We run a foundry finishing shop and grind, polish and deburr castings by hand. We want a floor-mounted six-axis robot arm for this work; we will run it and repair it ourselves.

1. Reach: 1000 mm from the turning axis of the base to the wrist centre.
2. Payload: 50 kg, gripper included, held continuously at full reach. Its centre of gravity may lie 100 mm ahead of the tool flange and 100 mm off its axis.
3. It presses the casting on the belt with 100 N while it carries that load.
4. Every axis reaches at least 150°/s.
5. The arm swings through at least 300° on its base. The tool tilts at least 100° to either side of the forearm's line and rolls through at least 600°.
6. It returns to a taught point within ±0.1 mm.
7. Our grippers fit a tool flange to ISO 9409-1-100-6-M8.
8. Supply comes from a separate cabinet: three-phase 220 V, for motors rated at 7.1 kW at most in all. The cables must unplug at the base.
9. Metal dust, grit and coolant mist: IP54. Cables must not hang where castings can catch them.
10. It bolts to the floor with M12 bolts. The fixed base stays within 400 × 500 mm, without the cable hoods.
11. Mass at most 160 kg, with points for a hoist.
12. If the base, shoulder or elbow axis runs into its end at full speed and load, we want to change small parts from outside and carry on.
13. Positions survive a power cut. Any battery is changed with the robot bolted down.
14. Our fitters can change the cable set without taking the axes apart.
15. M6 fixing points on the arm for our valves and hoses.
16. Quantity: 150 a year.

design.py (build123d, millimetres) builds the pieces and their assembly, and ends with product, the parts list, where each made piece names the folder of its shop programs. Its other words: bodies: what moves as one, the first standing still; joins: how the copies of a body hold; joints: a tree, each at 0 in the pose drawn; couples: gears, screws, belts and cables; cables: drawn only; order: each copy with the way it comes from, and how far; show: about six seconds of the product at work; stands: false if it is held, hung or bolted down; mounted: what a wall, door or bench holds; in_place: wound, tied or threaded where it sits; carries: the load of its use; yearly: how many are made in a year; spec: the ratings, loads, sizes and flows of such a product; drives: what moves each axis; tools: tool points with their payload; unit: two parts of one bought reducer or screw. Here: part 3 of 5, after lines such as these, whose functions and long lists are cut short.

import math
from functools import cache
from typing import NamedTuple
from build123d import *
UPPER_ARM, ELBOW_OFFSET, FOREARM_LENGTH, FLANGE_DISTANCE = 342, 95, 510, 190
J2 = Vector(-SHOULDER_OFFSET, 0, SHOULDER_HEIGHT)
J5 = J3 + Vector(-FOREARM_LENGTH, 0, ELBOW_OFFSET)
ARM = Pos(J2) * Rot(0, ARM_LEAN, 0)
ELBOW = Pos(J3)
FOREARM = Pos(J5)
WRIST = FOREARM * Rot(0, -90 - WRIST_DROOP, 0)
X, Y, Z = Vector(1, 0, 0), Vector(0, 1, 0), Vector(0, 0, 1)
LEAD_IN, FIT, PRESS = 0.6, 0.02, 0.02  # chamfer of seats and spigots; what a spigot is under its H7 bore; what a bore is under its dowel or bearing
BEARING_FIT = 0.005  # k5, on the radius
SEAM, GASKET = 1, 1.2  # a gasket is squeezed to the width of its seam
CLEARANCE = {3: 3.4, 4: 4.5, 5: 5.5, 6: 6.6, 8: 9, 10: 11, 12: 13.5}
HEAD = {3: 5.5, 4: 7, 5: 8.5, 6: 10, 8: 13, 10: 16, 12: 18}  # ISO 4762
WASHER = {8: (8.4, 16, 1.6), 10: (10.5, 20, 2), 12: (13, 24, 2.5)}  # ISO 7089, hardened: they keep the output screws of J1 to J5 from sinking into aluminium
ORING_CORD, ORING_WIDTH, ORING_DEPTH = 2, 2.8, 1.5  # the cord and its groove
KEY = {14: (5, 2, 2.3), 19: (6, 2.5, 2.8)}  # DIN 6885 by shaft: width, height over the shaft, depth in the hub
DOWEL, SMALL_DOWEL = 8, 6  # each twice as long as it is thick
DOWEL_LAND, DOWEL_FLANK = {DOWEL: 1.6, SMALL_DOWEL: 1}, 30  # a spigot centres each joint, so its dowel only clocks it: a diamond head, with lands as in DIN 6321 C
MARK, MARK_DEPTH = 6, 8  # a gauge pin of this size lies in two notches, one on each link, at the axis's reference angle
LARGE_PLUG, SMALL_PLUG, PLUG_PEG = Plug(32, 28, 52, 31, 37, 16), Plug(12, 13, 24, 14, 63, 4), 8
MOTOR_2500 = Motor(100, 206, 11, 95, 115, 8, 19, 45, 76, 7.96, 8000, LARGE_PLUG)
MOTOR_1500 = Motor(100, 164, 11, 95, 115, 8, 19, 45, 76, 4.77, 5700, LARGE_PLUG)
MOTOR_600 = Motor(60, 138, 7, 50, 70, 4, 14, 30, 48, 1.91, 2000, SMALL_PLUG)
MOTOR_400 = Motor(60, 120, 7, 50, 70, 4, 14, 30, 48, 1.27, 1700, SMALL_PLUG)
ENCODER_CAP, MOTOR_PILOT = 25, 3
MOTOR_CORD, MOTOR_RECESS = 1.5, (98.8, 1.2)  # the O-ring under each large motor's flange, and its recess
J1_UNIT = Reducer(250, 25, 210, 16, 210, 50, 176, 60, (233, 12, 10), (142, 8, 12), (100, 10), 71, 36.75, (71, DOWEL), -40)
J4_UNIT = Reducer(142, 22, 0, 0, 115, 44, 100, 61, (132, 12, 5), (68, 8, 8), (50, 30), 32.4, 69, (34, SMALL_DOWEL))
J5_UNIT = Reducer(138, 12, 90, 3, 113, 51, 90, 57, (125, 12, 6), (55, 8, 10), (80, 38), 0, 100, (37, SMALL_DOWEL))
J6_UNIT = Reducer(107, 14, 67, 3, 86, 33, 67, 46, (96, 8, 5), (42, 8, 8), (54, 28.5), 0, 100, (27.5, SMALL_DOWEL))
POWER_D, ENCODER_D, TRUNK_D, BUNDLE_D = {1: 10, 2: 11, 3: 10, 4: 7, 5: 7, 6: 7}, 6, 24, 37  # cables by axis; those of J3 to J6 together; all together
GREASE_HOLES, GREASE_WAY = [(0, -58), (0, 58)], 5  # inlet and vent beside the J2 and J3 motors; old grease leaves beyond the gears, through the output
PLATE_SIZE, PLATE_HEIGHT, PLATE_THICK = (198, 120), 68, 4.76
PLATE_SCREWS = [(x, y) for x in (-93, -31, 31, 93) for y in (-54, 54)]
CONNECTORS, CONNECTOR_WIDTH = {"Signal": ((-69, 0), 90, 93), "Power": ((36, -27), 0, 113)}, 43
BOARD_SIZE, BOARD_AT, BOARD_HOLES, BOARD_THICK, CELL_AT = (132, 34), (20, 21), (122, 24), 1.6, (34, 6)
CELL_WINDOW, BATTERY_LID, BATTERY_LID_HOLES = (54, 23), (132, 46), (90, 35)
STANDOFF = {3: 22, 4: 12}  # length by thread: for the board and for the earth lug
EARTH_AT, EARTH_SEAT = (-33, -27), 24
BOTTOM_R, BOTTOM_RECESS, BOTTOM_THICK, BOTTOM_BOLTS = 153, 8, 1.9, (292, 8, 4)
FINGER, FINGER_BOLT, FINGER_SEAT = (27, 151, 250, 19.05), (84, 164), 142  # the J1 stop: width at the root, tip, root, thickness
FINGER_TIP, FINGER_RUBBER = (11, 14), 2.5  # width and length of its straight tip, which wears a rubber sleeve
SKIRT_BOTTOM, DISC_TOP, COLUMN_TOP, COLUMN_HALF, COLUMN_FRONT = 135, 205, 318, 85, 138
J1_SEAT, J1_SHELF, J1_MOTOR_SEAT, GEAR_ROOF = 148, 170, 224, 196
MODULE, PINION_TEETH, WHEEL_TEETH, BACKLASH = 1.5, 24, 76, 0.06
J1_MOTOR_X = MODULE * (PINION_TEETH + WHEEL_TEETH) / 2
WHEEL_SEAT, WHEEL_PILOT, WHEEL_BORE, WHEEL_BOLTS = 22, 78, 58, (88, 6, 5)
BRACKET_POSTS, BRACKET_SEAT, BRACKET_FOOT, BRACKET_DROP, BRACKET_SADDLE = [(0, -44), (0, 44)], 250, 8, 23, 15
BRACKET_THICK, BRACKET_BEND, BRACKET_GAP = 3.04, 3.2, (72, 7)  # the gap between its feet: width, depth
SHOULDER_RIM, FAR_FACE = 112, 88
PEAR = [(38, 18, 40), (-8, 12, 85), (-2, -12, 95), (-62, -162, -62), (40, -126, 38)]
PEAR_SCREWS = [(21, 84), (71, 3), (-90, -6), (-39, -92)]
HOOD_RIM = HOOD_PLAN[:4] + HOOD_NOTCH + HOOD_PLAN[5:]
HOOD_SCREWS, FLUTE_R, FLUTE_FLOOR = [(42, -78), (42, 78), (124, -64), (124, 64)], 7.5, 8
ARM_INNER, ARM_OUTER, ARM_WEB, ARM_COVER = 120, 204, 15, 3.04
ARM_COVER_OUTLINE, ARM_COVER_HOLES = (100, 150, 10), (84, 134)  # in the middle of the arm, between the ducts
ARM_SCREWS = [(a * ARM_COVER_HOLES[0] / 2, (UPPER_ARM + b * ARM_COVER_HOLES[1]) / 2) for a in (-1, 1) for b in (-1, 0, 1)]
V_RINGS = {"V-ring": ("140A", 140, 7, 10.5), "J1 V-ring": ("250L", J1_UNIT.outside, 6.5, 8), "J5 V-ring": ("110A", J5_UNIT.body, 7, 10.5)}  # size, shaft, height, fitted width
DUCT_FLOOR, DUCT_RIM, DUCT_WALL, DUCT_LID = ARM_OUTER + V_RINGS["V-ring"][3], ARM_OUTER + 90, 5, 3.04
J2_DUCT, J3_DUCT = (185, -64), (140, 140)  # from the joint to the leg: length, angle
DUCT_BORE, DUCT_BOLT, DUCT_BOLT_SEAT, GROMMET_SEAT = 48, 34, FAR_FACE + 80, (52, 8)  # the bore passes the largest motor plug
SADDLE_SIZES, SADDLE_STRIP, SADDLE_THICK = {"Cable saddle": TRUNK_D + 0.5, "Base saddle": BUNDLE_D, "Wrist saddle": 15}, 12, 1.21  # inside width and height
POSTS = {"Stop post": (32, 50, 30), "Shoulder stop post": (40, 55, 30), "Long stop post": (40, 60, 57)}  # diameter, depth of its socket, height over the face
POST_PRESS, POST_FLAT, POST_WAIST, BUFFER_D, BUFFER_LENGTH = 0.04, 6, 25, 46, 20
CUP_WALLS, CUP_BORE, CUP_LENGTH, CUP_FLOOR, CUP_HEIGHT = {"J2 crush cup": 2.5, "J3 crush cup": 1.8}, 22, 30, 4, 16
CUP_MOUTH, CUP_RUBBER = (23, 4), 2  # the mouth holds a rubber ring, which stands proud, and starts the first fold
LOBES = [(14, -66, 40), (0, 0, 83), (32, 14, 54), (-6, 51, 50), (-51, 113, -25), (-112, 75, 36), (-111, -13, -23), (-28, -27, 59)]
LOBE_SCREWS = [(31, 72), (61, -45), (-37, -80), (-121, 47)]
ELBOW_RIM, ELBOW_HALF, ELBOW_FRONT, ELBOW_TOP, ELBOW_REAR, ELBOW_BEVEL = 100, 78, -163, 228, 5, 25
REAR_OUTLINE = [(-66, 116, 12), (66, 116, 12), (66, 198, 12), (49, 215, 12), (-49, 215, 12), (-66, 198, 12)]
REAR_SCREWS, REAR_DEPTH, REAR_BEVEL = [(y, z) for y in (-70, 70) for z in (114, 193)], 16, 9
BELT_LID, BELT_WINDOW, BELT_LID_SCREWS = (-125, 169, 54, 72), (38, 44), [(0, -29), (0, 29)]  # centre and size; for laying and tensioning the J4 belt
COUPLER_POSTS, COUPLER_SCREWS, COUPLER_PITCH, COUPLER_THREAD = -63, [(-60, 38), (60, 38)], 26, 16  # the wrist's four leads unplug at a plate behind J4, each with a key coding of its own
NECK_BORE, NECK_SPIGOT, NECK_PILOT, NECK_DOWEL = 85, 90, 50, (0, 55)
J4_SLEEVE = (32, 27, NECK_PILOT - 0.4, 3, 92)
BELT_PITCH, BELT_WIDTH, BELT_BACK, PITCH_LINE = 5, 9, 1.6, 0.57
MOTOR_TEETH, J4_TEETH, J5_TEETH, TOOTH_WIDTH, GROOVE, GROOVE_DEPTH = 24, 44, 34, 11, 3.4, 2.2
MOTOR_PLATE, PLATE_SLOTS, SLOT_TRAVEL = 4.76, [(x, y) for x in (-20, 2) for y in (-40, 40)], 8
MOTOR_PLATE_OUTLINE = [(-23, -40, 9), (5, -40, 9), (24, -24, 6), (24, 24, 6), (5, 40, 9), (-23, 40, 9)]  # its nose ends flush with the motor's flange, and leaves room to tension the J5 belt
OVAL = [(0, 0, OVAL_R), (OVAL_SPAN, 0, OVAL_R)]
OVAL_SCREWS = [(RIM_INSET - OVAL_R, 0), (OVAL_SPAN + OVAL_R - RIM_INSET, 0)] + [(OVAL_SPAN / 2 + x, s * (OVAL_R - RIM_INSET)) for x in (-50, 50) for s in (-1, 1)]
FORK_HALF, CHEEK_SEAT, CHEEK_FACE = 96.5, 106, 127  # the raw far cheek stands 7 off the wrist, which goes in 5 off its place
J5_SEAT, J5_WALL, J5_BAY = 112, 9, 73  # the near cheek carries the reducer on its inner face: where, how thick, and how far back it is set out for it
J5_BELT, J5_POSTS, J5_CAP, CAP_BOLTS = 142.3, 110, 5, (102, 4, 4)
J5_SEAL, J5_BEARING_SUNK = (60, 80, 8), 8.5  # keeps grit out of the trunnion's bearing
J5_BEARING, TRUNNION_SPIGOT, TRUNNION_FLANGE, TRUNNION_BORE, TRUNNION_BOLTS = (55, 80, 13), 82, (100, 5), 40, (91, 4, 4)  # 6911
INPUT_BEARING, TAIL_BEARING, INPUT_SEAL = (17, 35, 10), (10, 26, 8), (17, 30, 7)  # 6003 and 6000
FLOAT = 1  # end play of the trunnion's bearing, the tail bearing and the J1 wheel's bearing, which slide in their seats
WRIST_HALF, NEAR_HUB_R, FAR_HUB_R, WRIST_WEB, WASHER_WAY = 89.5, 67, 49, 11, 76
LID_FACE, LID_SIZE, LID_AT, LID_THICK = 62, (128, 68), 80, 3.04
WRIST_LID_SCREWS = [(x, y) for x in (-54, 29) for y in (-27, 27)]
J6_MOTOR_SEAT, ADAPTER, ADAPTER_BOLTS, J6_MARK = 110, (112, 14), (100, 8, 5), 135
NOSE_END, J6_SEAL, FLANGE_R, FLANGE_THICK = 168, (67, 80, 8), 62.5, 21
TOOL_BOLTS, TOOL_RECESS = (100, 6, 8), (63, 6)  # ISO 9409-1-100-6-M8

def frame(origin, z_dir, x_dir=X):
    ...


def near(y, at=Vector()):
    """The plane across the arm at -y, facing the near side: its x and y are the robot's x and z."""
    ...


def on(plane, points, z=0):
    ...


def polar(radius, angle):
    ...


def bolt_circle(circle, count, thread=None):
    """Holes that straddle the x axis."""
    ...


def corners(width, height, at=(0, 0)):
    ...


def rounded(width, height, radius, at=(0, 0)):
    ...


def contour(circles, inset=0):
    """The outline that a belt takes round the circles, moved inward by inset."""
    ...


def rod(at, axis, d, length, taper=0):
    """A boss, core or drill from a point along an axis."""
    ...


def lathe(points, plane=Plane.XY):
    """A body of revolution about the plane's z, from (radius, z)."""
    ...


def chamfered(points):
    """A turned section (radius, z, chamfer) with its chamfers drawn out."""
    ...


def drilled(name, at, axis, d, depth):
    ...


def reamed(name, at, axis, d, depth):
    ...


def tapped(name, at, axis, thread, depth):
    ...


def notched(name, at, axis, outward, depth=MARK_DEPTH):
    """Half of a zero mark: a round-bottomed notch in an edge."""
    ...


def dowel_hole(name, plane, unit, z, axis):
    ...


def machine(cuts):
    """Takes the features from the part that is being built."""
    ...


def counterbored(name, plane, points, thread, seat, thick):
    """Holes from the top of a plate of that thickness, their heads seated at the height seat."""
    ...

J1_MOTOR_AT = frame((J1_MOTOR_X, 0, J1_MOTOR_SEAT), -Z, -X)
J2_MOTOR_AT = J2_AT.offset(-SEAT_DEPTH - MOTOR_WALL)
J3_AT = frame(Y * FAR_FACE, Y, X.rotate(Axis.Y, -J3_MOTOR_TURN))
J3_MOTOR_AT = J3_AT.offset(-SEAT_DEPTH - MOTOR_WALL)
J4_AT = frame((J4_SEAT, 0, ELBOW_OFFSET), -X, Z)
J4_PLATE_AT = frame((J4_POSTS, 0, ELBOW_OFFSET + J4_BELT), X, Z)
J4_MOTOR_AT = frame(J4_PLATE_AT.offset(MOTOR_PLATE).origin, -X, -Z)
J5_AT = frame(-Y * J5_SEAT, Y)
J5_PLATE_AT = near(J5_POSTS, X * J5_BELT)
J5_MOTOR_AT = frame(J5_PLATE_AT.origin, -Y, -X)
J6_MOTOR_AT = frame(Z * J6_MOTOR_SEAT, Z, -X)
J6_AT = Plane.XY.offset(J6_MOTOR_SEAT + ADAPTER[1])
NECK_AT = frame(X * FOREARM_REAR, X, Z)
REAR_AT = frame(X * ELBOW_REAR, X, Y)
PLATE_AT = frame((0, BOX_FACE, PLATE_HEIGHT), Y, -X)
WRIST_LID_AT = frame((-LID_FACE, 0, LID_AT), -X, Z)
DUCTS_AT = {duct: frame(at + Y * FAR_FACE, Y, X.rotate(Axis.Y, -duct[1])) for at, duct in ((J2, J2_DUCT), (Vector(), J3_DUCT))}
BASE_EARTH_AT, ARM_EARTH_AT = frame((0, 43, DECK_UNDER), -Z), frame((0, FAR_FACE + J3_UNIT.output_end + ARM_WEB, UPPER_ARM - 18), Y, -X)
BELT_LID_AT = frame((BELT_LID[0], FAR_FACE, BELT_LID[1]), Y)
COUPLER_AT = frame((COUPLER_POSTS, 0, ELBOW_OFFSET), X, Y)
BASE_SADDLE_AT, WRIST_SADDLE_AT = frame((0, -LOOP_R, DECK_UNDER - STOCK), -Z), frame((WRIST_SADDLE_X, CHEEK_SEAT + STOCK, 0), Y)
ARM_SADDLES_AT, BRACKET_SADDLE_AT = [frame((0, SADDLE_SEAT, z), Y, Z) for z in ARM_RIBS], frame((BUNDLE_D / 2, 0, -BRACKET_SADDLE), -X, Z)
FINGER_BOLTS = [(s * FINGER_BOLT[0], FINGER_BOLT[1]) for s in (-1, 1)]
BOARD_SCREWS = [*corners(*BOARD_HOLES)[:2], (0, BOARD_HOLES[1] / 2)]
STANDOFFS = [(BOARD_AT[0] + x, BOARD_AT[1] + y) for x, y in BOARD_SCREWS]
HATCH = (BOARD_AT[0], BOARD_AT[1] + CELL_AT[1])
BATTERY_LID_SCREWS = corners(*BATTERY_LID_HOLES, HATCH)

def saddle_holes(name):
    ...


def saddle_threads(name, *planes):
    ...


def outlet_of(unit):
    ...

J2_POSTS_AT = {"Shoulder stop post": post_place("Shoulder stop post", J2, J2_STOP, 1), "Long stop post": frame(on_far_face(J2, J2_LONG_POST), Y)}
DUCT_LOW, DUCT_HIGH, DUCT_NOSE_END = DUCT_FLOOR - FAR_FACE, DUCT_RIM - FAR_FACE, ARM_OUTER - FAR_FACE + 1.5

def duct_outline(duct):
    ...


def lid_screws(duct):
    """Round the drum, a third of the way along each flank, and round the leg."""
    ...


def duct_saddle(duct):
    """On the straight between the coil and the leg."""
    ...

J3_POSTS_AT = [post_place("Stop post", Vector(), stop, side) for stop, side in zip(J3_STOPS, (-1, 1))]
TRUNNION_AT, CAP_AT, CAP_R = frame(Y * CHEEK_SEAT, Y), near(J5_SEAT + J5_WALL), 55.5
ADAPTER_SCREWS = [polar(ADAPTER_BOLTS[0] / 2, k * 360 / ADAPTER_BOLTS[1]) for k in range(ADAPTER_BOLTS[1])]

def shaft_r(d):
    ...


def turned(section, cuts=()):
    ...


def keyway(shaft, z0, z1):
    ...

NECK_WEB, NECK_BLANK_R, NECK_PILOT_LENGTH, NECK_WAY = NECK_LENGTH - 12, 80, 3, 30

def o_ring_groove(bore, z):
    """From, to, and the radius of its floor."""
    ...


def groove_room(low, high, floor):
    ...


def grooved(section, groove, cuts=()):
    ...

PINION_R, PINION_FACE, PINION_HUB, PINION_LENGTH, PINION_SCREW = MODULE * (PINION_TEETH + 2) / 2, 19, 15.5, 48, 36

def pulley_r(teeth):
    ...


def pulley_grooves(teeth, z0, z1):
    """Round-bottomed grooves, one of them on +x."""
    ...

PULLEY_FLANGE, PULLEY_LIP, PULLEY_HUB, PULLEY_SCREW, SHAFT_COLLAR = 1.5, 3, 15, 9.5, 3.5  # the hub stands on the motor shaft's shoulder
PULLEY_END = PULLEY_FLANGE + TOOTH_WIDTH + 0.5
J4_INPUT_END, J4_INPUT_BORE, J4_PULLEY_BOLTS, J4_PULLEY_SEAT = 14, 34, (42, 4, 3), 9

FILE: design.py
def driven_pulley(teeth, bore):
    r = pulley_r(teeth)
    return [(r + PULLEY_LIP, 0), (r + PULLEY_LIP, PULLEY_FLANGE), (r, PULLEY_FLANGE), (r, PULLEY_END, 0.3), (bore / 2, PULLEY_END, 0.4)]


J4_PULLEY = [(J4_UNIT.cavity[0] / 2, 0, 0.4), *driven_pulley(J4_TEETH, J4_INPUT_BORE), (J4_INPUT_BORE / 2, 2), (J4_UNIT.cavity[0] / 2, 2)]
J4_PULLEY_CUTS = counterbored("hub screw", Plane.XY, bolt_circle(*J4_PULLEY_BOLTS), 3, J4_PULLEY_SEAT, PULLEY_END)
KEYED_D, J5_HUB, END_WASHER, WASHER_SUNK = 14, (13, 18), (5.3, 20, 1.2), 4  # an end screw draws the keyed hub against the shaft's shoulder
J5_PULLEY = [(END_WASHER[1] / 2 + 0.5, 0, 0.4), *driven_pulley(J5_TEETH, 0)[:-1], (J5_HUB[0], PULLEY_END), (*J5_HUB, 0.4), (KEYED_D / 2, J5_HUB[1], 0.4),
             (KEYED_D / 2, WASHER_SUNK), (END_WASHER[1] / 2 + 0.5, WASHER_SUNK)]
J5_PULLEY_CUTS = [drilled("puller holes", on(Plane.XY, [(0, -18.5), (0, 18.5)], PULLEY_END), Z, CLEARANCE[4], PULLEY_END + 0.5)]


def make_j4_pulley():
    with BuildPart() as pulley:
        add(turned(J4_PULLEY, J4_PULLEY_CUTS))
        add(pulley_grooves(J4_TEETH, PULLEY_FLANGE, PULLEY_END), mode=Mode.SUBTRACT)
    return pulley.part


def make_j5_pulley():
    with BuildPart() as pulley:
        add(turned(J5_PULLEY, J5_PULLEY_CUTS))
        add(pulley_grooves(J5_TEETH, PULLEY_FLANGE, PULLEY_END), mode=Mode.SUBTRACT)
        add(keyway(KEYED_D, WASHER_SUNK, J5_HUB[1]), mode=Mode.SUBTRACT)
    return pulley.part


# From the cheek inward the cap holds the pulley's hub, a lip seal, and the bearing that locates the input shaft, behind a circlip.
CAP_SPIGOT, CAP_BOSS, CAP_ORING = 5.5, (24, 23), -2.6
CAP_SEAT_R, CAP_SHOULDER_R = (INPUT_BEARING[1] - PRESS) / 2, 14
BORE_CLIP, SHAFT_CLIP = (37, 1.6, 30.2, 1.5), (16.2, 1.1, 20.8, 1)  # DIN 472 and 471: the groove's diameter and width, the ring's other diameter and thickness
CLIP_GROOVE = (-J5_WALL - INPUT_BEARING[2] - BORE_CLIP[1], -J5_WALL - INPUT_BEARING[2], BORE_CLIP[0] / 2)
CAP_GROOVE = o_ring_groove(J5_UNIT.spigot, CAP_ORING)
INPUT_CAP = [(CAP_SEAT_R, -CAP_BOSS[1], 0.4), (CAP_BOSS[0], -CAP_BOSS[1], 0.4), (CAP_BOSS[0], -CAP_SPIGOT), (shaft_r(J5_UNIT.spigot), -CAP_SPIGOT, LEAD_IN), (shaft_r(J5_UNIT.spigot), 0),
             (CAP_R, 0, 0.4), (CAP_R, J5_CAP, 0.4), (INPUT_SEAL[1] / 2, J5_CAP, LEAD_IN), (INPUT_SEAL[1] / 2, -INPUT_SEAL[2]), (CAP_SHOULDER_R, -INPUT_SEAL[2]),
             (CAP_SHOULDER_R, -J5_WALL), (CAP_SEAT_R, -J5_WALL)]
INPUT_CAP_CUTS = [drilled("screw holes", on(Plane.XY, bolt_circle(*CAP_BOLTS), J5_CAP), Z, CLEARANCE[4], J5_CAP + 0.5)]


def make_j5_input_cap():
    low, high, floor = CLIP_GROOVE
    with BuildPart() as cap:
        add(grooved(INPUT_CAP, CAP_GROOVE, INPUT_CAP_CUTS))
        add(rod(Z * low, Z, 2 * floor, high - low), mode=Mode.SUBTRACT)
    return cap.part


# The input shaft, from the reducer's mounting face
PULLEY_SEAT, WAVE_SEAT, TAIL_SEAT, END_HOLE = -10, 15, J5_UNIT.cavity[1], (5, 13)
SHAFT_START, SHAFT_KEYS, KEY_FLOOR = PULLEY_SEAT - J5_HUB[1] + WASHER_SUNK + 0.5, [(-23.8, -11.8), (19, 31)], 4
WAVE_CLIP, WAVE_CLIP_AT = (13.4, 1.1, 17.6, 1), 34  # DIN 471: it takes the wave generator's pull toward the cup, 430 N at most
SHAFT_GROOVE, WAVE_GROOVE = (-SHAFT_CLIP[1], 0, SHAFT_CLIP[0] / 2), (WAVE_CLIP_AT, WAVE_CLIP_AT + WAVE_CLIP[1], WAVE_CLIP[0] / 2)
INPUT_SHAFT = [(0, SHAFT_START), (shaft_r(KEYED_D), SHAFT_START, 0.5), (shaft_r(KEYED_D), PULLEY_SEAT), (INPUT_BEARING[0] / 2 + BEARING_FIT, PULLEY_SEAT, 0.4),
               (INPUT_BEARING[0] / 2 + BEARING_FIT, INPUT_BEARING[2]), (10.5, INPUT_BEARING[2]), (10.5, WAVE_SEAT), (KEYED_D / 2 + BEARING_FIT, WAVE_SEAT), (KEYED_D / 2 + BEARING_FIT, TAIL_SEAT, 0.4),
               (TAIL_BEARING[0] / 2 + BEARING_FIT, TAIL_SEAT), (TAIL_BEARING[0] / 2 + BEARING_FIT, TAIL_SEAT + TAIL_BEARING[2], 0.5), (0, TAIL_SEAT + TAIL_BEARING[2])]

INPUT_SHAFT_CUTS = [tapped("end screw", [Z * SHAFT_START], -Z, *END_HOLE)]
KEYSEATS = [(SHAFT_START - 3, SHAFT_KEYS[0][1]), SHAFT_KEYS[1]]  # the pulley's runs out at the end


def parallel_key(shaft, z0, z1, floor):
    """A round-ended key along z on +x, from its floor to its top."""
    width, height, _ = KEY[shaft]
    plane = frame((floor, 0, 0), X, Z)
    return Solid.extrude(plane * Face(contour([(z0 + width / 2, 0, width / 2), (z1 - width / 2, 0, width / 2)])), X * (shaft / 2 + height - floor))


def make_j5_input_shaft():
    with BuildPart() as shaft:
        add(grooved(INPUT_SHAFT, SHAFT_GROOVE, INPUT_SHAFT_CUTS))
        add(groove_room(*WAVE_GROOVE), mode=Mode.SUBTRACT)
        add([parallel_key(KEYED_D, *seat, KEY_FLOOR) for seat in KEYSEATS], mode=Mode.SUBTRACT)
    return shaft.part


BEARING_FACE = WRIST_HALF - J5_BEARING_SUNK - CHEEK_SEAT
TRUNNION_PILOT_R = (TRUNNION_SPIGOT - 0.1) / 2  # free to follow its bearing until the screws are tight
JOURNAL_R, JOURNAL_END = shaft_r(J5_BEARING[0]), BEARING_FACE - J5_BEARING[2] - FLOAT
TRUNNION = [(TRUNNION_BORE / 2, JOURNAL_END, 1.5), (JOURNAL_R, JOURNAL_END, LEAD_IN), (JOURNAL_R, BEARING_FACE + FLOAT),
            (J5_SEAL[0] / 2, BEARING_FACE + FLOAT, LEAD_IN), (J5_SEAL[0] / 2, -8), (TRUNNION_PILOT_R, -8, LEAD_IN), (TRUNNION_PILOT_R, 0), (TRUNNION_FLANGE[0] / 2, 0, 0.4),
            (TRUNNION_FLANGE[0] / 2, TRUNNION_FLANGE[1], 0.4), (TRUNNION_BORE / 2, TRUNNION_FLANGE[1], 2)]
TRUNNION_CUTS = [drilled("screw holes", on(Plane.XY, bolt_circle(*TRUNNION_BOLTS), TRUNNION_FLANGE[1]), Z, CLEARANCE[4], TRUNNION_FLANGE[1] + 0.5)]


def make_trunnion():
    return turned(TRUNNION, TRUNNION_CUTS)


ADAPTER_STEP = ADAPTER[1] - J6_UNIT.spigot_length - 0.5
J6_ADAPTER = [(MOTOR_400.spigot / 2, 0, LEAD_IN), (shaft_r(ADAPTER[0]), 0, LEAD_IN), (shaft_r(ADAPTER[0]), ADAPTER[1], 0.4), (J6_UNIT.spigot / 2, ADAPTER[1], 0.4),
              (J6_UNIT.spigot / 2, ADAPTER_STEP), (MOTOR_400.spigot / 2, ADAPTER_STEP)]
ADAPTER_SCREW_SEAT = 8.5
J6_ADAPTER_CUTS = [*counterbored("wrist screw", Plane.XY, ADAPTER_SCREWS, ADAPTER_BOLTS[2], ADAPTER_SCREW_SEAT, ADAPTER[1]),
                   tapped("reducer screws", on(Plane.XY, bolt_circle(*J6_UNIT.case_bolts), ADAPTER[1]), Z, 5, ADAPTER[1] + 2),
                   tapped("motor screws", on(Plane.XY, bolt_circle(MOTOR_400.circle, 4)), -Z, MOTOR_400.screw, 8.2)]


def make_j6_adapter():
    return turned(J6_ADAPTER, J6_ADAPTER_CUTS)


NOSE_BACK = J6_MOTOR_SEAT + ADAPTER[1] + J6_UNIT.flange
NOSE_LENGTH, NOSE_STEP, NOSE_SCREW_SEAT, NOSE_ORING = NOSE_END - NOSE_BACK, J6_UNIT.body_end - J6_UNIT.flange + 0.5, 21.5, 4
NOSE_GROOVE = o_ring_groove(ADAPTER[0], NOSE_ORING)
NOSE = [(J6_UNIT.body / 2, 0, LEAD_IN), (shaft_r(ADAPTER[0]), 0, LEAD_IN), (shaft_r(ADAPTER[0]), NOSE_LENGTH, 1), (J6_SEAL[1] / 2, NOSE_LENGTH, LEAD_IN),
        (J6_SEAL[1] / 2, NOSE_STEP), (J6_UNIT.body / 2, NOSE_STEP)]


def j6_mark(z, depth):
    return notched("J6 mark", Vector(*polar(ADAPTER[0] / 2, J6_MARK), z), Z, Vector(polar(1, J6_MARK)), depth)


NOSE_CUTS = [*counterbored("case screw", Plane.XY, bolt_circle(*J6_UNIT.case_bolts), 5, NOSE_SCREW_SEAT, NOSE_LENGTH), j6_mark(NOSE_LENGTH, MARK_DEPTH)]


def make_nose_ring():
    return grooved(NOSE, NOSE_GROOVE, NOSE_CUTS)


FLANGE_SEAT, FLANGE_PILOT, FLANGE_SCREW_SEAT, FLANGE_FLOOR = 1, (38, -2), 7, FLANGE_THICK - TOOL_RECESS[1]
FLANGE = [(0, FLANGE_SEAT), (J6_UNIT.output / 2, FLANGE_SEAT), (J6_UNIT.output / 2, FLANGE_PILOT[1], LEAD_IN), (*FLANGE_PILOT, 0.4), (FLANGE_PILOT[0], 0), (FLANGE_R, 0, 1),
          (FLANGE_R, FLANGE_THICK, 1), (TOOL_RECESS[0] / 2, FLANGE_THICK, LEAD_IN), (TOOL_RECESS[0] / 2, FLANGE_FLOOR), (0, FLANGE_FLOOR)]
FLANGE_CUTS = [*counterbored("output screw", Plane.XY, bolt_circle(*J6_UNIT.output_bolts), 8, FLANGE_SCREW_SEAT, FLANGE_FLOOR),
               dowel_hole("J6 dowel", Plane.XY, J6_UNIT, FLANGE_FLOOR, Z)._replace(depth=FLANGE_FLOOR),
               tapped("tool screws", on(Plane.XY, bolt_circle(*TOOL_BOLTS), FLANGE_THICK), Z, TOOL_BOLTS[2], 14),
               reamed("tool dowel", [Vector(TOOL_BOLTS[0] / 2, 0, FLANGE_THICK)], Z, DOWEL, 8), j6_mark(FLANGE_THICK, FLANGE_THICK + 0.5)]


def make_tool_flange():
    return turned(FLANGE, FLANGE_CUTS)


# ================================================================ sheet pieces
class Blank(NamedTuple):
    thickness: float
    outline: list
    windows: list = []  # outlines
    holes: list = []  # (points, diameter)
    cuts: list = []


def flat_piece(blank):
    with BuildPart() as piece:
        with BuildSketch():
            add(Face(contour(blank.outline), [contour(w) for w in blank.windows]))
            for points, d in blank.holes:
                with Locations(*points):
                    Circle(d / 2, mode=Mode.SUBTRACT)
        extrude(amount=blank.thickness)
        machine(blank.cuts)
    return piece.part


PLATE_TOP = Plane.XY.offset(PLATE_THICK)


def connector_holes(length):
    return length - 10, 32


def connector_cutout(length):
    return length - 27, 35


CONNECTOR_SCREWS = [p for at, turn, length in CONNECTORS.values() for p in corners(*connector_holes(length)[::-1 if turn else 1], at)]
CONNECTOR_WINDOWS = [rounded(*connector_cutout(length)[::-1 if turn else 1], 2, at) for at, turn, length in CONNECTORS.values()]
CELL_WINDOWS = [rounded(*CELL_WINDOW, 3, (HATCH[0] + s * CELL_AT[0], HATCH[1])) for s in (-1, 1)]
COUPLERS = corners(COUPLER_PITCH, COUPLER_PITCH)
# The finger is the J1 stop's weakest part: a run-in folds it, and it stays in the way of the turret's lug until the loaded arm stands still. It is changed from outside.
FINGER_HALF = [(FINGER_TIP[0] / 2 - 2, FINGER[1] + 2, 2), (FINGER_TIP[0] / 2 + 20, FINGER[1] + FINGER_TIP[1], -20), (FINGER[0] / 2 + 12, FINGER[2] - 12, -12),
               (FINGER_BOLT[0] - 27, FINGER[2] - 12, -12), (*FINGER_BOLT, 15), (FINGER_BOLT[0] - 5, FINGER[2] + 8, 20)]
STANDOFF_HOLE, PLATE_OUTLINE, WRIST_LID_OUTLINE = {3: 4.2, 4: 7.1}, rounded(*PLATE_SIZE, 5), rounded(*LID_SIZE, 8)
BLANKS = {
    "Arm cover": Blank(ARM_COVER, rounded(*ARM_COVER_OUTLINE, (0, UPPER_ARM / 2)), [], [(ARM_SCREWS, CLEARANCE[4])]),
    "Bottom cover": Blank(BOTTOM_THICK, [(0, 0, BOTTOM_R)], [], [(bolt_circle(*BOTTOM_BOLTS), CLEARANCE[4])]),
    "Duct lid": Blank(DUCT_LID, duct_outline(J2_DUCT), [], [(lid_screws(J2_DUCT), CLEARANCE[4])]),
    "Elbow duct lid": Blank(DUCT_LID, duct_outline(J3_DUCT), [], [(lid_screws(J3_DUCT), CLEARANCE[4])]),
    "Battery lid": Blank(LID_THICK, rounded(*BATTERY_LID, 4, HATCH), [], [(BATTERY_LID_SCREWS, CLEARANCE[4])]),
    "Wrist lid": Blank(LID_THICK, WRIST_LID_OUTLINE, [], [(WRIST_LID_SCREWS, CLEARANCE[4])]),
    "Belt lid": Blank(LID_THICK, rounded(*BELT_LID[2:], 8), [], [(BELT_LID_SCREWS, CLEARANCE[4])]),
    "Coupler plate": Blank(BRACKET_THICK, [(-14, -14, 12), (14, -14, 12), (30, 27, -4), (*COUPLER_SCREWS[1], 6), (0, 140, -100), (*COUPLER_SCREWS[0], 6), (-30, 27, -4)], [],
                           [(COUPLER_SCREWS, CLEARANCE[5]), (COUPLERS, COUPLER_THREAD + 0.3)]),
    "Stop finger": Blank(FINGER[3], FINGER_HALF + [(-x, y, r) for x, y, r in FINGER_HALF[::-1]], [], [], [
        drilled("screw holes", on(Plane.XY, FINGER_BOLTS, FINGER[3]), Z, CLEARANCE[12], FINGER[3] + 3)]),
    "Finger buffer": Blank(FINGER_TIP[1], rounded(FINGER_TIP[0] + 2 * FINGER_RUBBER, FINGER[3] + 2 * FINGER_RUBBER, 2), [rounded(FINGER_TIP[0] - 0.6, FINGER[3] - 0.6, 0.5)]),
    "Connector plate": Blank(PLATE_THICK, PLATE_OUTLINE, CONNECTOR_WINDOWS + CELL_WINDOWS, [(PLATE_SCREWS, CLEARANCE[4])], [
        tapped("connector and lid screws", on(PLATE_TOP, CONNECTOR_SCREWS + BATTERY_LID_SCREWS), Z, 4, 7),
        reamed("earth standoff", on(PLATE_TOP, [EARTH_AT]), Z, STANDOFF_HOLE[4], 6),
        reamed("standoffs", on(PLATE_TOP, STANDOFFS), Z, STANDOFF_HOLE[3], 6)]),
    "Motor plate": Blank(MOTOR_PLATE, MOTOR_PLATE_OUTLINE, [[(x - SLOT_TRAVEL / 2, y, CLEARANCE[5] / 2), (x + SLOT_TRAVEL / 2, y, CLEARANCE[5] / 2)] for x, y in PLATE_SLOTS], [([(0, 0)], MOTOR_600.spigot + 0.4)], [
        tapped("motor screws", on(Plane.XY, bolt_circle(MOTOR_600.circle, 4), MOTOR_PLATE), Z, MOTOR_600.screw, 7)]),
}


def make_arm_cover():
    return flat_piece(BLANKS["Arm cover"])


def make_bottom_cover():
    return flat_piece(BLANKS["Bottom cover"])


def make_duct_lid():
    return flat_piece(BLANKS["Duct lid"])


def make_wrist_lid():
    return flat_piece(BLANKS["Wrist lid"])


def make_belt_lid():
    return flat_piece(BLANKS["Belt lid"])


def make_elbow_duct_lid():
    return flat_piece(BLANKS["Elbow duct lid"])


def make_battery_lid():
    return flat_piece(BLANKS["Battery lid"])


def make_coupler_plate():
    return flat_piece(BLANKS["Coupler plate"])


BRACKET_HALF = BRACKET_POSTS[1][1] + BRACKET_FOOT
BRACKET_CUTS = [saddle_threads("Base saddle", BRACKET_SADDLE_AT)._replace(depth=BRACKET_THICK + 2)]


def make_cable_bracket():
    """Two feet lie on the turret's posts; between them hangs an upright, to which a saddle clamps the harness."""
    face, t = BRACKET_SADDLE_AT.origin.X, BRACKET_THICK
    with BuildPart() as bracket:
        with BuildSketch(Plane.XZ) as section:
            Polygon((-BRACKET_FOOT, 0), (face, 0), (face, -BRACKET_DROP), (face + t, -BRACKET_DROP), (face + t, t), (-BRACKET_FOOT, t), align=None)
            for corner, radius in (((face, 0), BRACKET_BEND), ((face + t, t), BRACKET_BEND + t)):
                fillet(section.vertices().sort_by_distance(corner)[0], radius)
        extrude(amount=BRACKET_HALF, both=True)
        with Locations((0, 0, -BRACKET_GAP[1])):
            Box(4 * face, BRACKET_GAP[0], BRACKET_DROP, align=(Align.CENTER, Align.CENTER, Align.MIN), mode=Mode.SUBTRACT)
        with Locations(*BRACKET_POSTS):
            Cylinder(CLEARANCE[5] / 2, 3 * t, mode=Mode.SUBTRACT)
        machine(BRACKET_CUTS)
    return bracket.part


def make_stop_finger():
    return flat_piece(BLANKS["Stop finger"])


def make_finger_buffer():
    return flat_piece(BLANKS["Finger buffer"])


def make_connector_plate():
    return flat_piece(BLANKS["Connector plate"])


def make_motor_plate():
    return flat_piece(BLANKS["Motor plate"])


GASKETS = {  # outline, width, screws, their thread
    "Hood gasket": (HOOD_RIM, 6, HOOD_SCREWS, 5), "Shoulder gasket": (PEAR, 7, PEAR_SCREWS, 5), "Elbow gasket": (LOBES, 7, LOBE_SCREWS, 5), "Rear gasket": (REAR_OUTLINE, 7, REAR_SCREWS, 5),
    "Arm gasket": (BLANKS["Arm cover"].outline, 7, ARM_SCREWS, 4), "Oval gasket": (OVAL, 8, OVAL_SCREWS, 4), "Battery gasket": (rounded(*BATTERY_LID, 5, HATCH), 4.5, BATTERY_LID_SCREWS, 4),
    "Duct gasket": (duct_outline(J2_DUCT), 5, lid_screws(J2_DUCT), 4), "Elbow duct gasket": (duct_outline(J3_DUCT), 5, lid_screws(J3_DUCT), 4),
    "Wrist gasket": (WRIST_LID_OUTLINE, 6, WRIST_LID_SCREWS, 4), "Connector gasket": (rounded(*PLATE_SIZE, 9), 7.5, PLATE_SCREWS, 4),
    "Bottom gasket": ([(0, 0, BOTTOM_R)], 13.5, bolt_circle(*BOTTOM_BOLTS), 4), "Belt gasket": (BLANKS["Belt lid"].outline, 5, BELT_LID_SCREWS, 4),
}


def gasket(name):
    """A band that follows a cover's rim, with an eye at each screw."""
    outline, width, screws, thread = GASKETS[name]
    with BuildPart() as piece:
        with BuildSketch():
            add(Face(contour(outline, 0.5), [contour(outline, width)]))
            with Locations(*screws):
                Circle(CLEARANCE[thread] / 2 + 3)
                Circle(CLEARANCE[thread] / 2, mode=Mode.SUBTRACT)
        extrude(amount=GASKET)
    return piece.part


def make_hood_gasket():
    return gasket("Hood gasket")


def make_shoulder_gasket():
    return gasket("Shoulder gasket")


def make_elbow_gasket():
    return gasket("Elbow gasket")


def make_rear_gasket():
    return gasket("Rear gasket")


def make_arm_gasket():
    return gasket("Arm gasket")


def make_duct_gasket():
    return gasket("Duct gasket")


def make_elbow_duct_gasket():
    return gasket("Elbow duct gasket")


def make_battery_gasket():
    return gasket("Battery gasket")


def make_oval_gasket():
    return gasket("Oval gasket")


def make_wrist_gasket():
    return gasket("Wrist gasket")


def make_connector_gasket():
    return gasket("Connector gasket")


def make_bottom_gasket():
    return gasket("Bottom gasket")


def make_belt_gasket():
    return gasket("Belt gasket")


RINGS = {  # outside, bore, length. The grommets only keep the harness off the edges; each trunk grommet is shut in its seat by a duct's foot.
    "Trunk grommet": (GROMMET_SEAT[0] + 0.6, TRUNK_D + 0.4, GROMMET_SEAT[1]), "Neck grommet": (NECK_WAY + 0.4, 21, 5),
    "Stop buffer": (CUP_MOUTH[0] + 0.4, 11, CUP_MOUTH[1] + CUP_RUBBER), "Long stop buffer": (BUFFER_D, POST_WAIST - 0.6, BUFFER_LENGTH),
}


def rubber_ring(name):
    outside, bore, length = RINGS[name]
    with BuildPart() as piece:
        with BuildSketch():
            Circle(outside / 2)
            Circle(bore / 2, mode=Mode.SUBTRACT)
        extrude(amount=length)
    return piece.part


def make_trunk_grommet():
    return rubber_ring("Trunk grommet")


def make_neck_grommet():
    return rubber_ring("Neck grommet")


def make_stop_buffer():
    return rubber_ring("Stop buffer")


def make_long_stop_buffer():
    return rubber_ring("Long stop buffer")


SADDLE_BEND, SADDLE_FOOT = 1.3, 14


def saddle(name):
    half, height, t = SADDLE_SIZES[name] / 2, SADDLE_SIZES[name], SADDLE_THICK
    with BuildPart() as strap:
        with BuildSketch(Plane.YZ) as section:
            Polygon((0, height), (half, height), (half, 0), (half + SADDLE_FOOT, 0), (half + SADDLE_FOOT, t), (half + t, t), (half + t, height + t), (0, height + t), align=None)
            at = lambda *points: [v for v in section.vertices() if any(math.dist((v.X, v.Y), p) < 0.01 for p in points)]
            fillet(at((half, height), (half + t, t)), SADDLE_BEND)
            fillet(at((half, 0), (half + t, height + t)), SADDLE_BEND + t)
            mirror(about=Plane.YZ)
        extrude(amount=SADDLE_STRIP / 2, both=True)
        with Locations(*saddle_holes(name)):
            Cylinder(CLEARANCE[4] / 2, 3 * t, mode=Mode.SUBTRACT)
    return strap.part


def make_cable_saddle():
    return saddle("Cable saddle")


def make_base_saddle():
    return saddle("Base saddle")


def make_wrist_saddle():
    return saddle("Wrist saddle")


BOARD_TERMINAL, HOLDER_PEGS = (0, -10), [(-23.24, 6), (23.24, -6)]


def make_battery_board():
    with BuildPart() as board:
        with BuildSketch():
            Rectangle(*BOARD_SIZE)
            with Locations(*BOARD_SCREWS):
                Circle(1.6, mode=Mode.SUBTRACT)
            with Locations(*[(s * CELL_AT[0] + x, CELL_AT[1] + y) for s in (-1, 1) for x, y in HOLDER_PEGS]):
                Circle(1.32, mode=Mode.SUBTRACT)
        extrude(amount=BOARD_THICK)
    return board.part


# ================================================================ bought units
def plug_station(motor):
    return motor.plug.station - motor.length


def plug_peg(grow=0):
    half = PLUG_PEG / 2 + grow
    return Solid.extrude(Plane.YZ * Face(Wire.make_polygon([(-half, -half), (half, -half), (half, half - 2), (half - 2, half), (-half, half)])), -X * 5)


def plug_places(motor):
    """Power with brake, and encoder."""
    return [Pos(motor.frame / 2, s * motor.plug.spacing / 2, plug_station(motor)) for s in (-1, 1)]


@cache
def make_motor_plug(size):
    with BuildPart() as plug:
        Box(size.high, size.wide, size.long, align=(Align.MIN, Align.CENTER, Align.CENTER))
        chamfer(plug.edges().group_by(Axis.X)[-1], 1)
        add(plug_peg(PRESS / 2))
    return plug.part


def rotor_section(motor, play):
    drum, journal = motor.frame / 4 + play, motor.shaft / 2 + 3 + play
    return [(0, ENCODER_CAP + 10 - motor.length - play), (drum, ENCODER_CAP + 10 - motor.length - play), (drum, -motor.flange - 4 + play), (journal, -motor.flange - 4 + play), (journal, SHAFT_COLLAR), (0, SHAFT_COLLAR)]


@cache
def make_motor(motor):
    """Frame, stator, brake and encoder; the flange's face is z = 0 and the sockets lie on +x."""
    with BuildPart() as housing:
        with BuildSketch():
            Rectangle(motor.frame, motor.frame)
            Circle(motor.frame * 2 / 3, mode=Mode.INTERSECT)
            with Locations(*bolt_circle(motor.circle, 4)):
                Circle(CLEARANCE[motor.screw] / 2, mode=Mode.SUBTRACT)
        extrude(amount=-motor.flange)
        with BuildSketch():
            RegularPolygon(motor.frame / 2, 8, major_radius=False, rotation=22.5)
        extrude(amount=ENCODER_CAP - motor.length)
        add(lathe(chamfered([(0, -motor.length), (motor.cap / 2, -motor.length, 2), (motor.cap / 2, 0), (shaft_r(motor.spigot), 0), (shaft_r(motor.spigot), MOTOR_PILOT, 0.5), (0, MOTOR_PILOT)])))
        add([lathe(rotor_section(motor, 0.04)), *(p * plug_peg() for p in plug_places(motor))], mode=Mode.SUBTRACT)
    return housing.part


END_THREAD = {19: 6, 14: 5}


@cache
def make_motor_rotor(motor):
    with BuildPart() as rotor:
        add(lathe(rotor_section(motor, 0)))
        end, thread = motor.shaft_length, END_THREAD[motor.shaft]
        add(lathe(chamfered([(0, 0), (shaft_r(motor.shaft), 0), (shaft_r(motor.shaft), end, 0.5), (thread / 2, end), (thread / 2, end - 15), (0, end - 15)])))
        add(parallel_key(motor.shaft, 9, end - 2, motor.shaft / 2 - 3))
    return rotor.part


def bearing_rib(unit, play):
    r = unit.output / 2 + play
    return [(r, 7 - play), (r + 3, 7 - play), (r + 3, unit.body_end - 6 + play), (r, unit.body_end - 6 + play)]


ORING_AT = -9


@cache
def make_reducer_case(unit):
    bore, spigot = unit.output / 2 + 0.04, shaft_r(unit.spigot)
    low, high, floor = o_ring_groove(unit.spigot, ORING_AT)
    groove = [(spigot, low), (floor, low), (floor, high), (spigot, high)] if unit.spigot_length > 12 else []
    mouth = unit.cavity[0] / 2 + 1 if unit in (J5_UNIT, J6_UNIT) else bore
    back = [(mouth, -unit.spigot_length), (spigot, -unit.spigot_length, LEAD_IN), *groove, (spigot, 0)] if unit.spigot else [(mouth, 0)]
    hole = unit.case_bolts[2] if unit is J5_UNIT else CLEARANCE[unit.case_bolts[2]]
    with BuildPart() as case:
        add(lathe(chamfered([*back, (shaft_r(unit.outside), 0, LEAD_IN), (shaft_r(unit.outside), unit.flange, LEAD_IN), (shaft_r(unit.body), unit.flange), (shaft_r(unit.body), unit.body_end, LEAD_IN),
                             (bore, unit.body_end), *bearing_rib(unit, 0.04)[::-1], (bore, 3.5), (back[0][0], 3.5)][:-1 if back[0][0] == bore else None])))
        add([rod((x, y, 0), Z, hole, unit.flange) for x, y in bolt_circle(*unit.case_bolts)], mode=Mode.SUBTRACT)
    return case.part


def output_thread(unit):
    return 1.8 * unit.output_bolts[2]


def centre_bearing(play):
    r = J1_UNIT.cavity[0] / 2
    return lathe([(r - 1, 6 - play), (r + 3 + play, 6 - play), (r + 3 + play, 9 + play), (r - 1, 9 + play)])


@cache
def make_reducer_output(unit):
    r, (cavity, floor), rib = shaft_r(unit.output), unit.cavity, bearing_rib(unit, 0)
    centre = unit.hollow / 2
    with BuildPart() as output:
        add(lathe(chamfered([(cavity / 2 + 0.04, 4), (r, 4), (r, rib[0][1]), *rib[1:3], (r, rib[3][1]), (r, unit.output_end, LEAD_IN), (centre, unit.output_end, *[LEAD_IN] * (unit is J1_UNIT)), (centre, floor), (cavity / 2 + 0.04, floor)])))
        top = Plane.XY.offset(unit.output_end)
        add([rod(p, -Z, unit.output_bolts[2], output_thread(unit)) for p in on(top, bolt_circle(*unit.output_bolts))], mode=Mode.SUBTRACT)
        add(rod((unit.dowel[0], 0, unit.output_end), -Z, unit.dowel[1] + FIT, unit.dowel[1] + 1), mode=Mode.SUBTRACT)
        if unit.outlet:
            add(rod((*outlet_of(unit), 0), Z, GREASE_WAY, unit.output_end), mode=Mode.SUBTRACT)
        if unit is J1_UNIT:
            add(centre_bearing(0.04), mode=Mode.SUBTRACT)
        if unit is J5_UNIT:
            seat, shoulder = (TAIL_BEARING[1] + FIT) / 2, TAIL_SEAT + TAIL_BEARING[2] + FLOAT
            add(lathe([(0, floor), (seat + 0.4, floor), (seat, floor + 0.4), (seat, shoulder), (seat - 2, shoulder), (seat - 2, shoulder + 2), (0, shoulder + 2)]), mode=Mode.SUBTRACT)
        if unit is J4_UNIT:
            add(rod(top.origin, -Z, NECK_PILOT, NECK_PILOT_LENGTH + J4_SLEEVE[3]), mode=Mode.SUBTRACT)
    return output.part


def make_j1_centre_gear():
    r, bore = J1_UNIT.cavity[0] / 2, WHEEL_BORE / 2
    with BuildPart() as hub:
        add(lathe(chamfered([(bore, -WHEEL_SEAT - 4), (shaft_r(WHEEL_PILOT), -WHEEL_SEAT - 4, 0.5), (shaft_r(WHEEL_PILOT), -WHEEL_SEAT), (r, -WHEEL_SEAT), (r, J1_UNIT.cavity[1] - 0.04), (bore, J1_UNIT.cavity[1] - 0.04)])))
        add(centre_bearing(0))
        add([rod((x, y, -WHEEL_SEAT), Z, WHEEL_BOLTS[2], 11) for x, y in bolt_circle(*WHEEL_BOLTS)], mode=Mode.SUBTRACT)
    return hub.part


INPUT_GEAR_END = 68  # from the motor's flange


@cache
def make_input_gear():
    """The first pinion of a cycloidal reducer, drawn without its teeth; z = 0 at the motor's flange."""
    shaft, end = MOTOR_2500.shaft, MOTOR_2500.shaft_length
    with BuildPart() as gear:
        add(lathe(chamfered([(shaft / 2, 6, 0.5), (16, 6, 0.5), (16, end + 7), (11, end + 9), (11, INPUT_GEAR_END, 0.5), (CLEARANCE[6] / 2, INPUT_GEAR_END), (CLEARANCE[6] / 2, end), (shaft / 2, end)])))
        add(keyway(shaft, 6, end), mode=Mode.SUBTRACT)
    return gear.part


def make_j4_reducer_input():
    """The hollow input, whose eccentrics drive the reducer's discs."""
    r, end = J4_UNIT.cavity[0] / 2, J4_UNIT.cavity[1] - 0.04
    with BuildPart() as wave:
        add(lathe(chamfered([(J4_INPUT_BORE / 2, -J4_INPUT_END), (r - FIT / 2, -J4_INPUT_END, 0.4), (r - FIT / 2, end), (J4_INPUT_BORE / 2, end)])))
        add([rod((x, y, -J4_INPUT_END), Z, J4_PULLEY_BOLTS[2], 7) for x, y in bolt_circle(*J4_PULLEY_BOLTS)], mode=Mode.SUBTRACT)
    return wave.part


def wave_generator(unit, hub, z0, z1):
    r = unit.cavity[0] / 2
    with BuildPart() as wave:
        add(lathe(chamfered([(7, hub, 0.4), (12, hub), (12, z0), (r, z0, 0.5), (r, z1, 0.5), (7, z1)])))
        add(keyway(14, hub, z1), mode=Mode.SUBTRACT)
    return wave.part


def make_j5_wave_generator():
    with BuildPart() as wave:
        add(wave_generator(J5_UNIT, WAVE_SEAT, WAVE_SEAT + 4, TAIL_SEAT - 1.5))
        add(rod(Z * WAVE_CLIP_AT, Z, 30, 5), mode=Mode.SUBTRACT)  # the hub ends at its circlip
    return wave.part


J6_SHAFT_END = MOTOR_400.shaft_length - ADAPTER[1]


def make_j6_wave_generator():
    return wave_generator(J6_UNIT, SHAFT_COLLAR - ADAPTER[1], 5, J6_SHAFT_END)


def ring(bore, outside, width, edge=0.3):
    return lathe(chamfered([(bore / 2, 0, edge), (outside / 2, 0, edge), (outside / 2, width, edge), (bore / 2, width, edge)]))


def race(size):
    return size[0] + 0.32 * (size[1] - size[0])


def make_inner_ring(size):
    return ring(size[0], race(size), size[2])


def make_outer_ring(size):
    return ring(race(size) + 0.06, size[1], size[2])


def balls(size, play):
    return Pos(Z * (size[2] / 3 - play)) * ring(race(size) - 2, race(size) + 4 + 2 * play, size[2] / 3 + 2 * play)


def make_floating_inner(size):
    return make_inner_ring(size) + balls(size, 0)


def make_floating_outer(size):
    return make_outer_ring(size) - balls(size, 0.03)


def make_lip_seal(shaft, outside, width):
    r, rim = shaft / 2, outside / 2
    return lathe([(r + 1, 0), (r + 2.5, 0), (r + 2.5, width - 2), (rim - 2, width - 2), (rim - 2, 0), (rim - 0.4, 0), (rim, 0.6), (rim, width), (r + 1, width), (r - 0.2, 2)])


def make_v_ring(name):
    """As fitted, with its lip on z = 0; its free bore is a tenth under the shaft."""
    _, shaft, height, width = V_RINGS[name]
    r, root = shaft / 2 - 0.2, 0.25 * width
    return lathe([(r, root), (r + 0.3 * height, root), (r + 0.9 * height, -0.3), (r + height, 0.4), (r + 0.5 * height, root + 0.7), (r + height, root + 1), (r + 0.8 * height, width), (r, width)])


def make_circlip(groove, _, other, thick):
    """An open ring as it sits in its groove, without its lugs"""
    with BuildPart() as clip:
        with BuildSketch():
            Circle(max(groove, other) / 2)
            Circle(min(groove, other) / 2, mode=Mode.SUBTRACT)
            Rectangle(groove, groove / 5, align=(Align.MIN, Align.CENTER), mode=Mode.SUBTRACT)
        extrude(amount=thick)
    return clip.part


TIE_STATION, TIE_WIDTH = -75, 3.6


def make_cable_tie():
    """Binds the J6 cables to their motor, ahead of the plugs. Its head is left off"""
    corner, lead = MOTOR_400.frame / 2 / math.cos(math.radians(22.5)), MOTOR_400.frame / 2 + SMALL_PLUG.lead
    loop = [*((lead, s * SMALL_PLUG.spacing / 2, POWER_D[6] / 2 + 0.1) for s in (-1, 1)), *((*polar(corner - 0.5, 67.5 + 45 * k), 0.5) for k in range(6))]
    with BuildPart() as tie:
        with BuildSketch():
            add(Face(contour(loop, -1), [contour(loop)]))
        extrude(amount=TIE_WIDTH)
    return tie.part


def make_o_ring(bore):
    return Solid.make_torus(bore / 2 - ORING_DEPTH + ORING_CORD / 2, ORING_CORD / 2)


def make_motor_o_ring():
    return Solid.make_torus((MOTOR_1500.spigot + MOTOR_CORD) / 2, MOTOR_CORD / 2)


def make_washer(thread):
    return ring(*WASHER[thread], 0.02)


def make_belt(teeth, distance):
    """The motor's pulley is on the origin and the other toward -x. The belt lies on their tips, without its teeth"""
    wheels = [(0, 0, pulley_r(MOTOR_TEETH)), (-distance, 0, pulley_r(teeth))]
    with BuildPart() as belt:
        with BuildSketch():
            add(Face(contour(wheels, -BELT_BACK), [contour(wheels)]))
        extrude(amount=BELT_WIDTH)
    return belt.part


CONNECTOR_FLANGE, CONNECTOR_TAIL = 5, 14

@cache
def make_connector(length):
    with BuildPart() as connector:
        with BuildSketch():
            RectangleRounded(length, CONNECTOR_WIDTH, 4)
            with GridLocations(*connector_holes(length), 2, 2):
                Circle(CLEARANCE[4] / 2, mode=Mode.SUBTRACT)
        extrude(amount=CONNECTOR_FLANGE)
        with BuildSketch():
            RectangleRounded(length - 20, CONNECTOR_WIDTH, 5)
        extrude(amount=28)
        with BuildSketch():
            RectangleRounded(*(side - 2 for side in connector_cutout(length)), 2)
        extrude(amount=-SEAM - CONNECTOR_TAIL)
        with BuildSketch(Plane.XY.offset(28)):
            RectangleRounded(length - 29, 34, 3)
        extrude(amount=-12, mode=Mode.SUBTRACT)
        add([rod((x, s * 19, 20), Y * s, 6, 7) for x in (26.5 - length / 2, length / 2 - 26.5) for s in (-1, 1)])  # pegs for the locking levers
    return connector.part


def make_connector_seal(length):
    with BuildPart() as seal:
        with BuildSketch():
            RectangleRounded(length, CONNECTOR_WIDTH, 4)
            RectangleRounded(*connector_cutout(length), 2, mode=Mode.SUBTRACT)
            with GridLocations(*connector_holes(length), 2, 2):
                Circle(CLEARANCE[4] / 2, mode=Mode.SUBTRACT)
        extrude(amount=GASKET)
    return seal.part


def make_earth_lug():
    with BuildPart() as lug:
        with BuildSketch():
            add(Face(contour([(0, 0, 4), (0, -9, 2.5)])))
            Circle(2.15, mode=Mode.SUBTRACT)
        extrude(amount=0.8)
    return lug.part


@cache
def make_dowel(d):
    """The lower half is the diamond head. It is relieved along x, which points at the joint's axis."""
    head, land = shaft_r(d), DOWEL_LAND[d] / 2
    shoulder = math.sqrt(head ** 2 - land ** 2)
    flank = math.tan(math.radians(DOWEL_FLANK))
    with BuildPart() as pin:
        add(lathe(chamfered([(0, 0), (head, 0, 0.6), (head, d), (d / 2, d), (d / 2, 2 * d, 0.6), (0, 2 * d)])))
        with BuildSketch():
            Circle(d)
            Polygon((land + shoulder * flank, 0), (0, shoulder + land / flank), (-land - shoulder * flank, 0), (0, -shoulder - land / flank), align=None, mode=Mode.SUBTRACT)
        extrude(amount=d, mode=Mode.SUBTRACT)
    return pin.part


STANDOFF_THREAD = 7


def make_standoff(thread):
    """Blind, so that the plate stays tight."""
    r, top, floor = STANDOFF_HOLE[thread] / 2 + PRESS, STANDOFF[thread], STANDOFF[thread] - STANDOFF_THREAD
    return lathe([(0, 0), (r, 0), (r, top), (thread / 2, top), (thread / 2, floor), (0, floor)])


# A coupler lies along z, from the front of its plate toward the rear: the socket's flange is behind the plate, its nut and the plug in front
COUPLER_D, COUPLER_NOSE, COUPLER_NUT, COUPLER_RING, COUPLER_PEG, COUPLER_ENDS = 19, 10, 3, 6, (10, 6), (-34, 26)


@cache
def make_coupler_socket():
    r, flange, (peg, depth) = COUPLER_THREAD / 2, BRACKET_THICK, COUPLER_PEG
    return lathe(chamfered([(0, depth - COUPLER_NOSE), (peg / 2, depth - COUPLER_NOSE), (peg / 2, -COUPLER_NOSE, 0.4), (r, -COUPLER_NOSE, 0.5), (r, flange), (COUPLER_D / 2, flange), (COUPLER_D / 2, flange + 3),
                            (r, flange + 3), (r, COUPLER_ENDS[1], 2), (0, COUPLER_ENDS[1])]))


@cache
def make_coupler_plug():
    r, peg, tip = COUPLER_D / 2, COUPLER_PEG[0] / 2 - 0.1, COUPLER_PEG[1] - COUPLER_NOSE - 0.5
    ring = [(r, COUPLER_RING - COUPLER_NOSE, 0.5), (COUPLER_THREAD / 2, COUPLER_RING - COUPLER_NOSE), (COUPLER_THREAD / 2, -COUPLER_NOSE)]
    return lathe(chamfered([(0, COUPLER_ENDS[0]), (7.5, COUPLER_ENDS[0], 2), (7.5, -COUPLER_NOSE - 11), (r, -COUPLER_NOSE - 11, 1), *ring, (peg, -COUPLER_NOSE), (peg, tip, 0.4), (0, tip)]))


@cache
def make_coupler_nut():
    with BuildPart() as nut:
        with BuildSketch():
            RegularPolygon(COUPLER_D / 2, 6, major_radius=False)
            Circle(COUPLER_THREAD / 2, mode=Mode.SUBTRACT)
        extrude(amount=-COUPLER_NUT)
    return nut.part


@cache
def make_screw(kind, thread, length):
    """ISO 4762 cap screws, ISO 7380 button heads and ISO 4026 set screws."""
    tip = [(0, -length), (thread / 2, -length, min(0.12 * thread, 0.6)), (thread / 2, 0)]
    if kind == "ISO4762":
        height, head = thread, [(HEAD[thread] / 2, 0), (HEAD[thread] / 2, thread, thread / 10), (0, thread)]
    elif kind == "ISO7380":
        height, head = 0.55 * thread, [(0.95 * thread, 0), (0.95 * thread, 0.08 * thread), (0.86 * thread, 0.22 * thread), (0.4 * thread, 0.55 * thread), (0, 0.55 * thread)]
    else:
        height, head = 0, [(0, 0)]
    key = {"ISO4762": {3: 2.5, 4: 3, 5: 4, 6: 5, 8: 6, 10: 8, 12: 10}[thread], "ISO7380": 0.625 * thread, "ISO4026": thread / 2}[kind]
    with BuildPart() as screw:
        add(lathe(chamfered(tip + head)))
        with BuildSketch(Plane.XY.offset(height)):
            RegularPolygon(key / 2, 6, major_radius=False)
        extrude(amount=-(0.55 * height or 0.39 * length), mode=Mode.SUBTRACT)
    return screw.part


def world(link, plane):
    return Plane(link * plane.location)


J1_WHEEL_TURN = Rot(0, 0, 180 / WHEEL_TEETH)
J1_WHEEL = Plane(Pos(Z * (J1_SEAT + WHEEL_SEAT)) * J1_WHEEL_TURN)
J1_PINION = frame((J1_MOTOR_X, 0, J1_MOTOR_SEAT - SHAFT_COLLAR - PINION_LENGTH), Z, -X)
HOOD_AT, SHOULDER_COVER_AT = Plane.XY.offset(COLUMN_TOP), near(SHOULDER_RIM, J2)
J3_DRIVE, J3_MOTOR, J4_DRIVE, J4_MOTOR, J4_PLATE = (world(ELBOW, p) for p in (J3_AT, J3_MOTOR_AT, J4_AT, J4_MOTOR_AT, J4_PLATE_AT))
ELBOW_COVER_AT, REAR_COVER_AT = world(ELBOW, near(ELBOW_RIM)), world(ELBOW, REAR_AT)
J4_PULLEY_AT = frame(J4_DRIVE.offset(2 - J4_INPUT_END).origin, X, Z)
J5_DRIVE, J5_MOTOR, J5_PLATE, NECK_PLACE, TRUNNION_PLACE = (world(FOREARM, p) for p in (J5_AT, J5_MOTOR_AT, J5_PLATE_AT, NECK_AT, TRUNNION_AT))
J5_CAP_AT, J5_PULLEY_AT = world(FOREARM, CAP_AT), J5_DRIVE.offset(PULLEY_SEAT - J5_HUB[1])
OVALS_AT = [frame(J5 + way * CHEEK_FACE, way) for way in (-Y, Y)]
J6_DRIVE, J6_MOTOR, ADAPTER_AT, NOSE_AT, FLANGE_AT, LID_PLACE = (world(WRIST, p) for p in (
    J6_AT, J6_MOTOR_AT, Plane.XY.offset(J6_MOTOR_SEAT), Plane.XY.offset(NOSE_BACK), Plane.XY.offset(FLANGE_DISTANCE - FLANGE_THICK), WRIST_LID_AT))
J6_INPUT = J6_MOTOR.offset(ADAPTER[1])
DUCTS = {J2_DUCT: DUCTS_AT[J2_DUCT], J3_DUCT: world(ELBOW, DUCTS_AT[J3_DUCT])}
LIDS = {duct: plane.offset(DUCT_HIGH) for duct, plane in DUCTS.items()}
BELT_LID_PLACE, COUPLER_PLACE, BRACKET_AT = world(ELBOW, BELT_LID_AT), world(ELBOW, COUPLER_AT), Plane.XY.offset(BRACKET_SEAT)
ARM_SADDLES, DUCT_SADDLES = [world(ARM, p) for p in ARM_SADDLES_AT], [world(plane.location, duct_saddle(duct)) for duct, plane in DUCTS.items()]
BRACKET_SADDLE, WRIST_SADDLE = world(BRACKET_AT.location, BRACKET_SADDLE_AT), world(FOREARM, WRIST_SADDLE_AT)
SHOULDER_POST, LONG_POST, ELBOW_POSTS = *J2_POSTS_AT.values(), [world(ELBOW, p) for p in J3_POSTS_AT]
CUPS = [frame(p.from_local_coords((POSTS[name][0] / 2 - POST_FLAT, 0, CUP_HEIGHT)), p.x_dir, Y) for name, p in (("Shoulder stop post", SHOULDER_POST), *(("Stop post", p) for p in ELBOW_POSTS))]
ARM_COVER_AT = world(ARM, near(-ARM_OUTER - SEAM - ARM_COVER))
PLATE_OUT = PLATE_AT.offset(SEAM + PLATE_THICK)
BOARD_PLACE = frame(on(PLATE_OUT, [BOARD_AT], -STANDOFF[3] - BOARD_THICK)[0], Y, -X)
EARTHS = [frame(on(PLATE_OUT, [EARTH_AT], -STANDOFF[4])[0], -Y), BASE_EARTH_AT, world(ARM, ARM_EARTH_AT)]
MOTORS = {1: (MOTOR_1500, J1_MOTOR_AT), 2: (MOTOR_2500, J2_MOTOR_AT), 3: (MOTOR_1500, J3_MOTOR), 4: (MOTOR_600, J4_MOTOR), 5: (MOTOR_600, J5_MOTOR), 6: (MOTOR_400, J6_MOTOR)}
